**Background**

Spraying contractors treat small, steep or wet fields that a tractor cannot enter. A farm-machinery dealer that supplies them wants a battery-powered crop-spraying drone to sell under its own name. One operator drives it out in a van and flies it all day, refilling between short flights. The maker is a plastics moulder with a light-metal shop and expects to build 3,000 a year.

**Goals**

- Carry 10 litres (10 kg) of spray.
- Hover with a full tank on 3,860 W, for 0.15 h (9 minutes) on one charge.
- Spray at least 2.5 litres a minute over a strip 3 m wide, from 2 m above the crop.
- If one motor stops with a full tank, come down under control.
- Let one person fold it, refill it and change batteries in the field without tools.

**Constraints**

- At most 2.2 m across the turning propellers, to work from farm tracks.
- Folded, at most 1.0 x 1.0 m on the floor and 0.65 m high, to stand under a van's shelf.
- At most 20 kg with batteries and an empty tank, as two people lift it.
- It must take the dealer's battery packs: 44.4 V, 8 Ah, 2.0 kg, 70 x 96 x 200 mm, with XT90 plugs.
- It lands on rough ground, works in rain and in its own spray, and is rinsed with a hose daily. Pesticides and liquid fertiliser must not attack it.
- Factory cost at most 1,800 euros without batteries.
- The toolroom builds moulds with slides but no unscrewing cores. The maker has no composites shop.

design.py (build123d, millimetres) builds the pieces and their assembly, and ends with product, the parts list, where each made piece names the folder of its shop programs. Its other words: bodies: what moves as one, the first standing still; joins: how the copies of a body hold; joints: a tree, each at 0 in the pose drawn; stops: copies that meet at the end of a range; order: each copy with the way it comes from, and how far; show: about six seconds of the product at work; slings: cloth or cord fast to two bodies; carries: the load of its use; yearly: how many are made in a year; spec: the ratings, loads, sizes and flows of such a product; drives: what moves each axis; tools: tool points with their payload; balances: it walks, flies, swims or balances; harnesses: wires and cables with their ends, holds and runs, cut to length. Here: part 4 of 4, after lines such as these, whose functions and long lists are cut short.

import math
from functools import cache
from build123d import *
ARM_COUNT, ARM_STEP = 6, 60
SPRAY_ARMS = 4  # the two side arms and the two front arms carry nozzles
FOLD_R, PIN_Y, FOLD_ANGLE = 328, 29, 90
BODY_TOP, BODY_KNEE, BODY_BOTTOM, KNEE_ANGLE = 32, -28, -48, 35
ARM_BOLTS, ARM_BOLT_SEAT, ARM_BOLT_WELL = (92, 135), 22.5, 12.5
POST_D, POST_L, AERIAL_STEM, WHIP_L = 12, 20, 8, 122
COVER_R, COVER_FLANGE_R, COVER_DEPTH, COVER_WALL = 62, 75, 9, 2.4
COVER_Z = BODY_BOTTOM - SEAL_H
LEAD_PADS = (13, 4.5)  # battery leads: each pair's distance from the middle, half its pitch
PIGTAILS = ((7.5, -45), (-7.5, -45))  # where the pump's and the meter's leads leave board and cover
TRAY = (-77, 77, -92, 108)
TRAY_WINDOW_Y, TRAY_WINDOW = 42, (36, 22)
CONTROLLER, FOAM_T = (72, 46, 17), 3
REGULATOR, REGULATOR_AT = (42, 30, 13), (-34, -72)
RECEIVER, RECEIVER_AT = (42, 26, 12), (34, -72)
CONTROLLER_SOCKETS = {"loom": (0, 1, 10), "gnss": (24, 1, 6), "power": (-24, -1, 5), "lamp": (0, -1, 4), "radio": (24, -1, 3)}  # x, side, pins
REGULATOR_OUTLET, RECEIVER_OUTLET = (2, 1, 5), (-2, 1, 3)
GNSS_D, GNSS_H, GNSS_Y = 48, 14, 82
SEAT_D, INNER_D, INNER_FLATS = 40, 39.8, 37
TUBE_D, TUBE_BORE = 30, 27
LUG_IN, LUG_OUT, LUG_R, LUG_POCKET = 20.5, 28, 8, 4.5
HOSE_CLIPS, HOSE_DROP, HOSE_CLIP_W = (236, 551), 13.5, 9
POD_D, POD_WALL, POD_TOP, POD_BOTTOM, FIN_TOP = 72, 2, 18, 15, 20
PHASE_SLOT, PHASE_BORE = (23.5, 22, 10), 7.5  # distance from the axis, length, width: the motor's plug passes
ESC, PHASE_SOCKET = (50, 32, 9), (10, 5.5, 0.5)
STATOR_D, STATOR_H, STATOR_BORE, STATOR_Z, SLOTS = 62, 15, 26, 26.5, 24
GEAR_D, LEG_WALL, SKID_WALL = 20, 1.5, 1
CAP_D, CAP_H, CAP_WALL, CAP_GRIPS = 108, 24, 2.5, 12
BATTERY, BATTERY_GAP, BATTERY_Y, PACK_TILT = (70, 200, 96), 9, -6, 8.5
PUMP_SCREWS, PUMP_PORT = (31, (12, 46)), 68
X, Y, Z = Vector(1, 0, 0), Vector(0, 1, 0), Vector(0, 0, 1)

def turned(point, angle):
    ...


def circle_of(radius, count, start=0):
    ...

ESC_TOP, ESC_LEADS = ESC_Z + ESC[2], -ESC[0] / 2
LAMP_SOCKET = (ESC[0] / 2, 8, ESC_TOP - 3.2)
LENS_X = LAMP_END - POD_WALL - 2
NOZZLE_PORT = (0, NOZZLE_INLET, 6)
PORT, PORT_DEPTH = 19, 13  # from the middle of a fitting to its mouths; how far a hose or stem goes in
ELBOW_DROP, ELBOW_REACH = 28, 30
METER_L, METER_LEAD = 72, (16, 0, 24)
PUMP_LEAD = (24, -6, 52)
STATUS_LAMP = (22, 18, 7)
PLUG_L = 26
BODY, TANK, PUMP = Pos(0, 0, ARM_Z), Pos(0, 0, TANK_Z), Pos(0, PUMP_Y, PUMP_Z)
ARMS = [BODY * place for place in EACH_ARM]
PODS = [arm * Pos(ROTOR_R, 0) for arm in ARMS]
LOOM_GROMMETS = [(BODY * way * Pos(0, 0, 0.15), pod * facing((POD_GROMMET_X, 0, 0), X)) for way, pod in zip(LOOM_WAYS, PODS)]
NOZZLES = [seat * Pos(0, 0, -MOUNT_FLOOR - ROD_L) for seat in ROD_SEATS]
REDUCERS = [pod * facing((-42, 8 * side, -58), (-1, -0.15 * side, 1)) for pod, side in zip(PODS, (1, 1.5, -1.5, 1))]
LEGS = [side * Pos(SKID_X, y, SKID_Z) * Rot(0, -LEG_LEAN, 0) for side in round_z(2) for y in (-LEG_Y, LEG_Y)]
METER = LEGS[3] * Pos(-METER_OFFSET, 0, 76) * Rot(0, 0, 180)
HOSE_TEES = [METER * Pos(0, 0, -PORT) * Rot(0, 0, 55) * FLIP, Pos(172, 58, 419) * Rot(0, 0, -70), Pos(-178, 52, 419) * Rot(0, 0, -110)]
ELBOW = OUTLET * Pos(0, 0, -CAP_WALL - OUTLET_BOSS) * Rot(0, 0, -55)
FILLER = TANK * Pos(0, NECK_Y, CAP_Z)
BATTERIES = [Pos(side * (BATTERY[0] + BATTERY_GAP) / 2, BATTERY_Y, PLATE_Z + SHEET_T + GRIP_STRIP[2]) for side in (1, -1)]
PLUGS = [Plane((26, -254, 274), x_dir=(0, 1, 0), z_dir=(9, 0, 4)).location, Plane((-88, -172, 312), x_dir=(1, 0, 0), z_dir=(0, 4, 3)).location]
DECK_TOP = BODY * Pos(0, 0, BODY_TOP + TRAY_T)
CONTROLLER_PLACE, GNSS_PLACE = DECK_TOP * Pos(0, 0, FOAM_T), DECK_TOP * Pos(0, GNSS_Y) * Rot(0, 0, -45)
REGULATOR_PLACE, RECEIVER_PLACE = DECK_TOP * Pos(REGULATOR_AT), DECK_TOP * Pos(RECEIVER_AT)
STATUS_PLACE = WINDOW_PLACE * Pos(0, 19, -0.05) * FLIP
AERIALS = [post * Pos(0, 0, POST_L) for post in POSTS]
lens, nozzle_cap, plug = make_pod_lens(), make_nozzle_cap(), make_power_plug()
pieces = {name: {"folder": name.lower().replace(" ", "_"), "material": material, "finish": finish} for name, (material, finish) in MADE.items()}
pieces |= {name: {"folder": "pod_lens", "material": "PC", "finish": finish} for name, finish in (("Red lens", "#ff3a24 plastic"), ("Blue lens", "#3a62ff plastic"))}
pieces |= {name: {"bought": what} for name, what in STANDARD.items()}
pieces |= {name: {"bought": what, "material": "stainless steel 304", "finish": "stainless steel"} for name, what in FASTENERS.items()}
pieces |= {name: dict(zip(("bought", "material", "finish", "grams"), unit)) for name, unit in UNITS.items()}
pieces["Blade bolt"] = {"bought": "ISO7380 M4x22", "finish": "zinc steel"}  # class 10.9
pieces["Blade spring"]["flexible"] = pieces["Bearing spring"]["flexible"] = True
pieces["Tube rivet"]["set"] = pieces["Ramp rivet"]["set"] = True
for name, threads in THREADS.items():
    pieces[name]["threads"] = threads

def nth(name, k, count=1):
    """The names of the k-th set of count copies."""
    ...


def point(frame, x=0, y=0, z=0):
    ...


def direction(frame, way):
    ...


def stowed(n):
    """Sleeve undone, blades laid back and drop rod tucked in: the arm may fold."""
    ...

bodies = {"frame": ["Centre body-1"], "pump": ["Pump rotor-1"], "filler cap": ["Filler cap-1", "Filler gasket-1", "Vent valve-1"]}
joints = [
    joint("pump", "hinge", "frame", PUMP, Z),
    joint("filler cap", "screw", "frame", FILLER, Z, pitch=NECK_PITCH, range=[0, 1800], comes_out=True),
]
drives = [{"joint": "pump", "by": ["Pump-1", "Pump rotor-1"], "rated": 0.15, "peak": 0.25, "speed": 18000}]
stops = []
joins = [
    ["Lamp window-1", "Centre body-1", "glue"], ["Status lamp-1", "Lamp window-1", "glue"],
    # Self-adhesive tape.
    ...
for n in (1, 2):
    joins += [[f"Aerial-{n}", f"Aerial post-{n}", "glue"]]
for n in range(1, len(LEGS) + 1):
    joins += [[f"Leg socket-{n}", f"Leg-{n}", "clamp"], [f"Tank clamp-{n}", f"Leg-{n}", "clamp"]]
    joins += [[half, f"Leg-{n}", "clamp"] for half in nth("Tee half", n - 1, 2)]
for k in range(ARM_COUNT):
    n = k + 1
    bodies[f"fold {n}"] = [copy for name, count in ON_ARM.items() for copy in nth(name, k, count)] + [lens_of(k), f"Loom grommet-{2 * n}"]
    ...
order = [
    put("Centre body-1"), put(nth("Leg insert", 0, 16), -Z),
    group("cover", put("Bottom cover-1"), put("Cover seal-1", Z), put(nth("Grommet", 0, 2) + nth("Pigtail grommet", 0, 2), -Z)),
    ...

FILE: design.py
# ---------------------------------------------------------------- wires and hoses
# VBAT   44.4 V, 87 A in hover with a full tank and 115 A in a climb: two packs in parallel, XT90 and 8 mm2 each, to the board's planes;
#        XT60 and AWG12 to each speed controller. Peak thrust is for one rotor at a time; the flight controller caps their sum.
# VPUMP  VBAT behind a 4 A fuse, 1.4 A: a pigtail and a sealed M8 pair to the pump, whose driver is built in.
# VREG   VBAT behind a 2 A fuse, 0.3 A: XT30 to the regulator.
# +5V    regulator, 3 A: to the flight controller, which feeds receiver, satellite receiver and status lamp.
# VMETER +5V behind a 0.1 A resettable fuse: a pigtail and a sealed M8 pair to the flow meter.
# LAMP   5 V, 0.12 A: from each speed controller to its pod's lamp.
# Each speed controller drives its stator by three phase wires and senses the rotor through them: there is no brake and no encoder.
# Commands M1 to M6 and PUMP and the meter's pulses pass through one loom and the board. The radio disarms; the battery plugs isolate.
LOOM_NETS = (*(f"M{k + 1}_IN" for k in range(ARM_COUNT)), "PUMP_IN", "FLOW", "+5V", "GND")
LOOM_COIL = [*((ARM_BOLTS[1] + 21 * k, *turned((8, 0), 60 * k)) for k in range(24, -1, -1)), (ARM_BOLTS[0], 8.5, 0)]


def end(on, by, frame, at, out, row=None, **more):
    more |= {"row": direction(frame, row)} if row else {}
    return {"on": on, "by": by, "at": point(frame, *at), "out": direction(frame, out), **more}


def on_board(ref, **more):
    return {"board": "Power board-1", "ref": ref, **more}


def hold(frame, at, along, **how):
    return {"at": point(frame, *at), "along": direction(frame, along), **how}


def led(frame, *points):
    return [point(frame, *p) for p in points]


def pair(plus, a, b, size, amps):
    """Minus on pin 1, plus on pin 2."""
    return [["GND", f"{a}.1", f"{b}.1", f"{size} silicone black", amps], [plus, f"{a}.2", f"{b}.2", f"{size} silicone red", amps]]


def link(name, after, a, b, length, points=(), cover=None, **conductors):
    """A harness of one run, from end a to end b."""
    via = ["a", length, *map(list, points), "b"]
    return {"name": name, "after": after, "ends": {"a": a, "b": b}, "runs": [{"via": via, "cover": cover} if cover else via], **conductors}


def signals(*nets):
    colours = iter(("white", "yellow", "green", "blue", "orange", "brown", "violet", "grey"))
    rails = {"+5V": "red", "GND": "black"}
    return [[net, f"a.{k}", f"b.{k}", f"AWG26 silicone {rails.get(net) or next(colours)}", 0.9 if net in rails else 0.01] for k, net in enumerate(nets, 1)]


def hose(d, colour):
    return [{"kind": f"{colour} PU hose {d}x{d - 2 - 2 * (d > 8)}", "d": d, "from": "a", "to": "b"}]


def port(name, frame, way, reach=PORT):
    return end(name, "fitting", frame, way * reach, way)


def module_socket(name, frame, size, socket):
    x, side, pins = socket
    return end(name, f"JST GH {pins}", frame, (x, side * size[1] / 2, size[2] / 2), Y * side, X)


def controller(socket):
    return module_socket("Flight controller-1", CONTROLLER_PLACE, CONTROLLER, CONTROLLER_SOCKETS[socket])


def pod_harnesses(k):
    n, pod, arm = k + 1, PODS[k], ARMS[k]
    esc, keyed = f"Speed controller-{n}", "each lies in front of its own arm"
    leads = {str(i): point(pod, ESC_LEADS, y, z) for i, (y, z) in enumerate(((-2.4, -0.8), (2.4, -0.8), (-1, 2.6), (1, 2.6)), 1)}
    # Grommets grip the loom at both ends of the arm; between them it is coiled loosely, 41 mm longer than its way, for the fold.
    grips = {name: hold(place, (0, 0, COVER_WALL / 2), Z, by=copy) for name, place, copy in zip(("well", "pod"), LOOM_GROMMETS[k], nth("Loom grommet", k, 2))}
    return [
        {"name": f"Motor loom {n}", "after": f"Loom grommet-{2 * n - 1}", "holds": grips,
         "ends": {"esc": end(esc, "lead", pod, (ESC_LEADS, 0, 0), -X, Y, pins=leads),
                  "power": on_board(f"J{n}", keyed=keyed), "command": on_board(f"J{10 + n}", keyed=keyed)},
         "runs": [["esc", 13, "pod"], {"via": ["pod", 642, *led(arm, *LOOM_COIL), "well"], "cover": "braid"},
                  ["well", 52, point(arm, 42, 3, 5), "power"], {"via": ["well", 62, point(arm, 46, 12, -12), "command"], "cover": "twisted"}],
         "wires": [*pair("VBAT", "esc", "power", "AWG12", 14.5), ["GND", "esc.3", "command.1", "AWG24 silicone black", 0.01],
                   [f"M{n}", "esc.4", "command.2", "AWG24 silicone white", 0.01]]},
        # The loop lets the base hang clear while the motor is plugged in.
        {"name": f"Phases {n}", "after": f"@pod {n}", "holds": {"grommet": hold(pod, (PHASE_SLOT[0], 0, POD_TOP + 1), Z, by=f"Phase grommet-{n}")},
         "ends": {"a": end(esc, "MR60", pod, PHASE_SOCKET, -X, Y),
                  "b": end(f"Stator-{n}", "lead", pod, (PHASE_SLOT[0], 0, STATOR_Z - 2), -Z, Y,
                           pins={str(i): point(pod, PHASE_SLOT[0] + x, y, STATOR_Z - 2) for i, (x, y) in enumerate(circle_of(2.2, 3), 1)})},
         "runs": [["b", 5.5, "grommet", 85, *led(pod, (21, -10, 5), (10, -20, 4), (-4, -21, 6), (-15, -10, 6), (-15, -2, 3)), "a"]],
         "wires": [[f"{phase}{n}", f"a.{i}", f"b.{i}", "AWG14 silicone black", 19] for i, phase in enumerate("UVW", 1)]},
        link(f"Lamp leads {n}", f"@lamp {n}", end(esc, "JST GH 2", pod, LAMP_SOCKET, X, Y),
             end(f"Pod lamp-{n}", "lead", pod, (LENS_X - 1.2, -6, -2), -X, Y, pitch=1.4), 26, wires=pair(f"LAMP{n}", "a", "b", "AWG28", 0.12)),
    ]


def battery_harnesses(i, ref, to_board, to_pack):
    n, place = i + 1, PLUGS[i]

    def plug(name, other, side):
        return end(f"{other}-{n}", "XT90", place, (0, 0, side * PLUG_L), Z * side, X, drawn=f"{name}-{n}", fitted_in_place=side > 0)

    length, points = to_board
    potted = hold(BODY, (LEAD_PADS[0] * (-1) ** i, 0, COVER_Z - COVER_DEPTH), Z, by="glue", on=f"Grommet-{n}")  # silicone seals and relieves the leads
    return [
        {"name": f"Supply leads {n}", "after": f"Power plug-{n}", "holds": {"grommet": potted}, "wires": pair("VBAT", "a", "b", "8 mm2", 44),
         "ends": {"a": plug("Power plug", "Battery plug", 1), "b": on_board(ref, out=[0, 0, -1], after="Power board-1")},
         "runs": [["a", length, *map(list, points), "grommet", 10.5, "b"]]},
        link(f"Pack leads {n}", f"Battery plug-{n}", plug("Battery plug", "Power plug", -1),
             end(f"Battery-{n}", "lead", BATTERIES[i], (0, 2 - BATTERY[1] / 2, BATTERY[2] - 22), -Y, X, pitch=7), *to_pack, wires=pair("VBAT", "a", "b", "8 mm2", 44)),
    ]


def spray_hoses(k):
    n, arm, tee = k + 1, ARMS[k], 1 + k // 2
    clips = {name: hold(arm, (r, 0, -d / 2 - HOSE_DROP), X, by=f"{name} hose clip-{n}") for name, r, d in zip(("Inner", "Outer"), HOSE_CLIPS, (INNER_FLATS, TUBE_D))}
    beside_hinge = point(arm, FOLD_R, (LUG_OUT + 14) * (1 if k // 2 else -1), -20)
    return [
        {"name": f"Arm hose {n}", "after": f"Hose reducer-{n}", "holds": clips, "cables": hose(8, "white"),
         "ends": {"a": port(f"Hose tee-{tee + 1}", HOSE_TEES[tee], -X if k % 3 else X), "b": port(f"Hose reducer-{n}", REDUCERS[k], Z)},
         "runs": [["a", (79, 150, 160, 70)[k], "Inner", 338, beside_hinge, "Outer", 104, "b"]]},
        link(f"Drop hose {n}", f"Hose reducer-{n}", port(f"Hose reducer-{n}", REDUCERS[k], -Z), end(f"Nozzle body-{n}", "fitting", NOZZLES[k], NOZZLE_PORT, Z), (148, 150, 152, 148)[k],
             cables=hose(6, "white")),
    ]


def aerial_lead(i, side, length, onward):
    return {"name": f"Aerial lead {i + 1}", "after": "Receiver-1", "cables": [{"kind": "coax", "d": 1.4, "from": "a", "to": "b"}],
            "ends": {"a": end(f"Aerial-{i + 1}", "lead", AERIALS[i], (0, 0, -AERIAL_STEM), -Z),
                     "b": end("Receiver-1", "U.FL", RECEIVER_PLACE, (side * 12, -8, RECEIVER[2]), Z, exit=[0, -1, 0])},
            "runs": [["a", length, *led(BODY, (side * 111, -95, 24), (side * 96, -96, 36)), *onward, "b"]]}


def leg_tie(i, height):
    return hold(LEGS[i], (0, (GEAR_D / 2 + 3.5) * (-1 if i < 2 else 1), height), Z, tie=f"Leg-{i + 1}")


def outlet_harnesses(i, name, ref, plug, leg, joint_at, way, cores, unit, to_leg, to_unit):
    """A pigtail from the board down a leg, and the lead of the unit that plugs into it."""
    def half(other, out):
        return {"by": plug, "at": list(joint_at), "out": direction(Location(), out), "mates": f"{name} {other}.a"}

    def cable(kind):
        return [{"kind": kind, "from": "a", "to": "b", "cores": [[net, str(k), str(k), colour, amps] for k, (net, colour, amps) in enumerate(cores, 1)]}]

    (x, y), side, floor = PIGTAILS[i], (-1) ** i, COVER_Z - COVER_DEPTH + COVER_WALL / 2
    return [
        {"name": f"{name} pigtail", "after": "Meter tie-1", "cables": cable("3x0.5 cable"),
         "ends": {"a": half("lead", Vector(way)), "b": on_board(ref, out=[0, 0, -1], after="Power board-1")},
         "holds": {"low": leg_tie(leg, 290), "high": leg_tie(leg, 365), "grommet": hold(BODY, (x, y, floor), Z, by=f"Pigtail grommet-{i + 1}")},
         "runs": [["a", to_leg, "low", 76, "high", 165, [side * 90, -76, 386], [side * 36, -54, 378], "grommet", 9, "b"]]},
        link(f"{name} lead", "Meter tie-1", half("pigtail", -Vector(way)), unit, *to_unit, cables=cable("3x0.5 cable")),
    ]


harnesses = [
    *(harness for k in range(ARM_COUNT) for harness in pod_harnesses(k)),
    *battery_harnesses(0, "J7", (330, [(72, -235, 305), (50, -170, 352), (22, -110, 378), (13, -30, 381)]), (275, [(-30, -258, 250), (-58, -225, 262), (-25, -172, 305)])),
    *battery_harnesses(1, "J8", (205, [(-70, -120, 372), (-30, -45, 381)]), (205, [(-84, -222, 290), (-66, -222, 322), (-48, -170, 336)])),
    *outlet_harnesses(0, "Pump", "J22", "M8 3", 0, (150, -148, 224), (3, 5, 2), (("PUMP", "white", 0.01), ("GND", "black", 1.4), ("VPUMP", "red", 1.4)),
                      end("Pump-1", "lead", PUMP, PUMP_LEAD, X), 80, (140, [(80, -215, 208)])),
    *outlet_harnesses(1, "Meter", "J24", "M8 4", 3, (-178, -90, 200), (0, 0, 1), (("GND", "black", 0.02), ("FLOW", "yellow", 0.01), ("VMETER", "red", 0.02)),
                      end("Flow meter-1", "lead", METER, METER_LEAD, X), 65, (125, [(-156, -68, 92), (-152, -84, 116), (-174, -90, 148)])),
    link("Command loom", "Flight controller-1", controller("loom"), on_board("J20", after="Board screw-1"), 98, led(BODY, (0, TRAY_WINDOW_Y, BODY_TOP)),
         wires=signals(*LOOM_NETS)),
    link("Regulator leads", "Regulator-1", end("Regulator-1", "lead", REGULATOR_PLACE, (14, REGULATOR[1] / 2, REGULATOR[2] / 2), Y, X, pitch=3), on_board("J21", after="Board screw-1"), 98,
         led(BODY, (-10, -TRAY_WINDOW_Y, BODY_TOP)), wires=pair("VREG", "a", "b", "AWG20", 0.3)),
    link("Controller supply", "Flight controller-1", controller("power"), module_socket("Regulator-1", REGULATOR_PLACE, REGULATOR, REGULATOR_OUTLET), 32,
         wires=signals("+5V", "+5V", "VSENSE", "GND", "GND")),
    link("Radio lead", "Flight controller-1", controller("radio"), module_socket("Receiver-1", RECEIVER_PLACE, RECEIVER, RECEIVER_OUTLET), 34,
         wires=signals("+5V", "SBUS", "GND")),
    link("Satellite lead", "Flight controller-1", controller("gnss"), end("GNSS receiver-1", "lead", GNSS_PLACE, (GNSS_D / 2, 0, 5), X, Y, pitch=1.4), 45, cover="twisted",
         wires=signals("+5V", "TX", "RX", "SCL", "SDA", "GND")),
    link("Status lead", "Flight controller-1", controller("lamp"), end("Status lamp-1", "lead", STATUS_PLACE, (0, -4, STATUS_LAMP[2]), Z, X, pitch=1.4), 145,
         led(BODY, (0, -80, 42), (0, -130, 37)), wires=signals("+5V", "RED", "GREEN", "GND")),
    aerial_lead(0, 1, 125, [point(BODY, 70, -106, 40)]),
    aerial_lead(1, -1, 108, ["tape", 80, point(BODY, 10, -100, 42)]) | {"holds": {"tape": hold(DECK_TOP, (-42, TRAY[2] + 2, 0.8), X, by="tape", on="Avionics tray-1")}},
    link("Suction hose", "Hanger screw-1", end("Outlet elbow-1", "fitting", ELBOW, (ELBOW_REACH, 0, -ELBOW_DROP), X), port("Pump-1", PUMP, X, PUMP_PORT), 415,
         [(75, 5, 62), (127, -60, 92), (145, -130, 124), (128, -192, 160)], cables=hose(12, "white")),
    link("Pressure hose", "Meter tie-1", port("Pump-1", PUMP, -X, PUMP_PORT), port("Flow meter-1", METER, Z, METER_L), 248,
         [(-130, -205, 188), (-168, -150, 200), (-173, -98, 192)], cables=hose(12, "white")),
    link("Left riser", "Hose tee-3", port("Hose tee-1", HOSE_TEES[0], -X), port("Hose tee-3", HOSE_TEES[2], -Z), 412,
         [(-234, -104, 86), (-222, -112, 140), (-212, -88, 206), (-204, -40, 280), (-190, 30, 345)], cables=hose(8, "black")),
    link("Right riser", "Hose tee-3", port("Hose tee-1", HOSE_TEES[0], X), port("Hose tee-2", HOSE_TEES[1], -Z), 712,
         [(-165, -6, 44), (-85, 46, 34), (0, 86, 35), (95, 92, 72), (168, 104, 160), (190, 92, 261), (180, 66, 342)], cables=hose(8, "black")),
    *(harness for k in range(SPRAY_ARMS) for harness in spray_hoses(k)),
]


# ---------------------------------------------------------------- show
TANK_HEAD = 0.02  # bar: the tank is vented; the pump's 3.5 bar stay in hoses, fittings and nozzles
ARM_NUMBERS = range(1, ARM_COUNT + 1)
BLADES_BACK = {name: value for n in ARM_NUMBERS for name, value in stowed(n).items()}


def flying(turns, pump_turns):
    return {f"rotor {n}": 360 * turns * (-1) ** n for n in ARM_NUMBERS} | {"pump": 360 * pump_turns}


product = {
    "name": "Six-rotor crop sprayer, 10 litres",
    "yearly": 3000,
    "pieces": pieces,
    "bodies": bodies,
    "joins": joins,
    "joints": joints,
    "stops": stops,
    "drives": drives,
    "slings": [["Cap tether-1", "frame", "filler cap"]],
    "tools": [{"on": "Tank-1", "at": point(TANK), "payload_kg": 10}],
    "balances": True,
    "order": order,
    "harnesses": harnesses,
    "carries": [{"on": ["Tank-1"], "newtons": 100}],
    "show": [
        {"move": flying(2, 0), "seconds": 1},
        {"move": flying(10, 8), "seconds": 2.5, "steady": True},
        {"move": {name: value + flying(10, 8).get(name, 0) for name, value in BLADES_BACK.items()}, "seconds": 1},
        {"move": {f"fold {n}": FOLD_ANGLE for n in ARM_NUMBERS}, "seconds": 1.5},
        {"move": {f"fold {n}": 0 for n in ARM_NUMBERS}, "seconds": 1},
        {"move": dict.fromkeys(BLADES_BACK, 0) | flying(10, 8), "seconds": 1},
    ],
    "spec": {
        "grams": 14900,
        "size": [1988, None, 551],
        "volts": 44.4,
        "watts": 3860,
        "run_hours": 0.15,
        "loads": [{"on": f"Propeller hub-{n}", "newtons": 93, "way": [0, 0, 1]} for n in ARM_NUMBERS]  # peak thrust
        + [{"in": "Tank-1", "bar": TANK_HEAD}],
        "flows": [{"of": "water", "bar": TANK_HEAD, "in": point(FILLER, z=-CAP_H), "out": point(ELBOW, ELBOW_REACH - 2, 0, -ELBOW_DROP)}],
    },
}
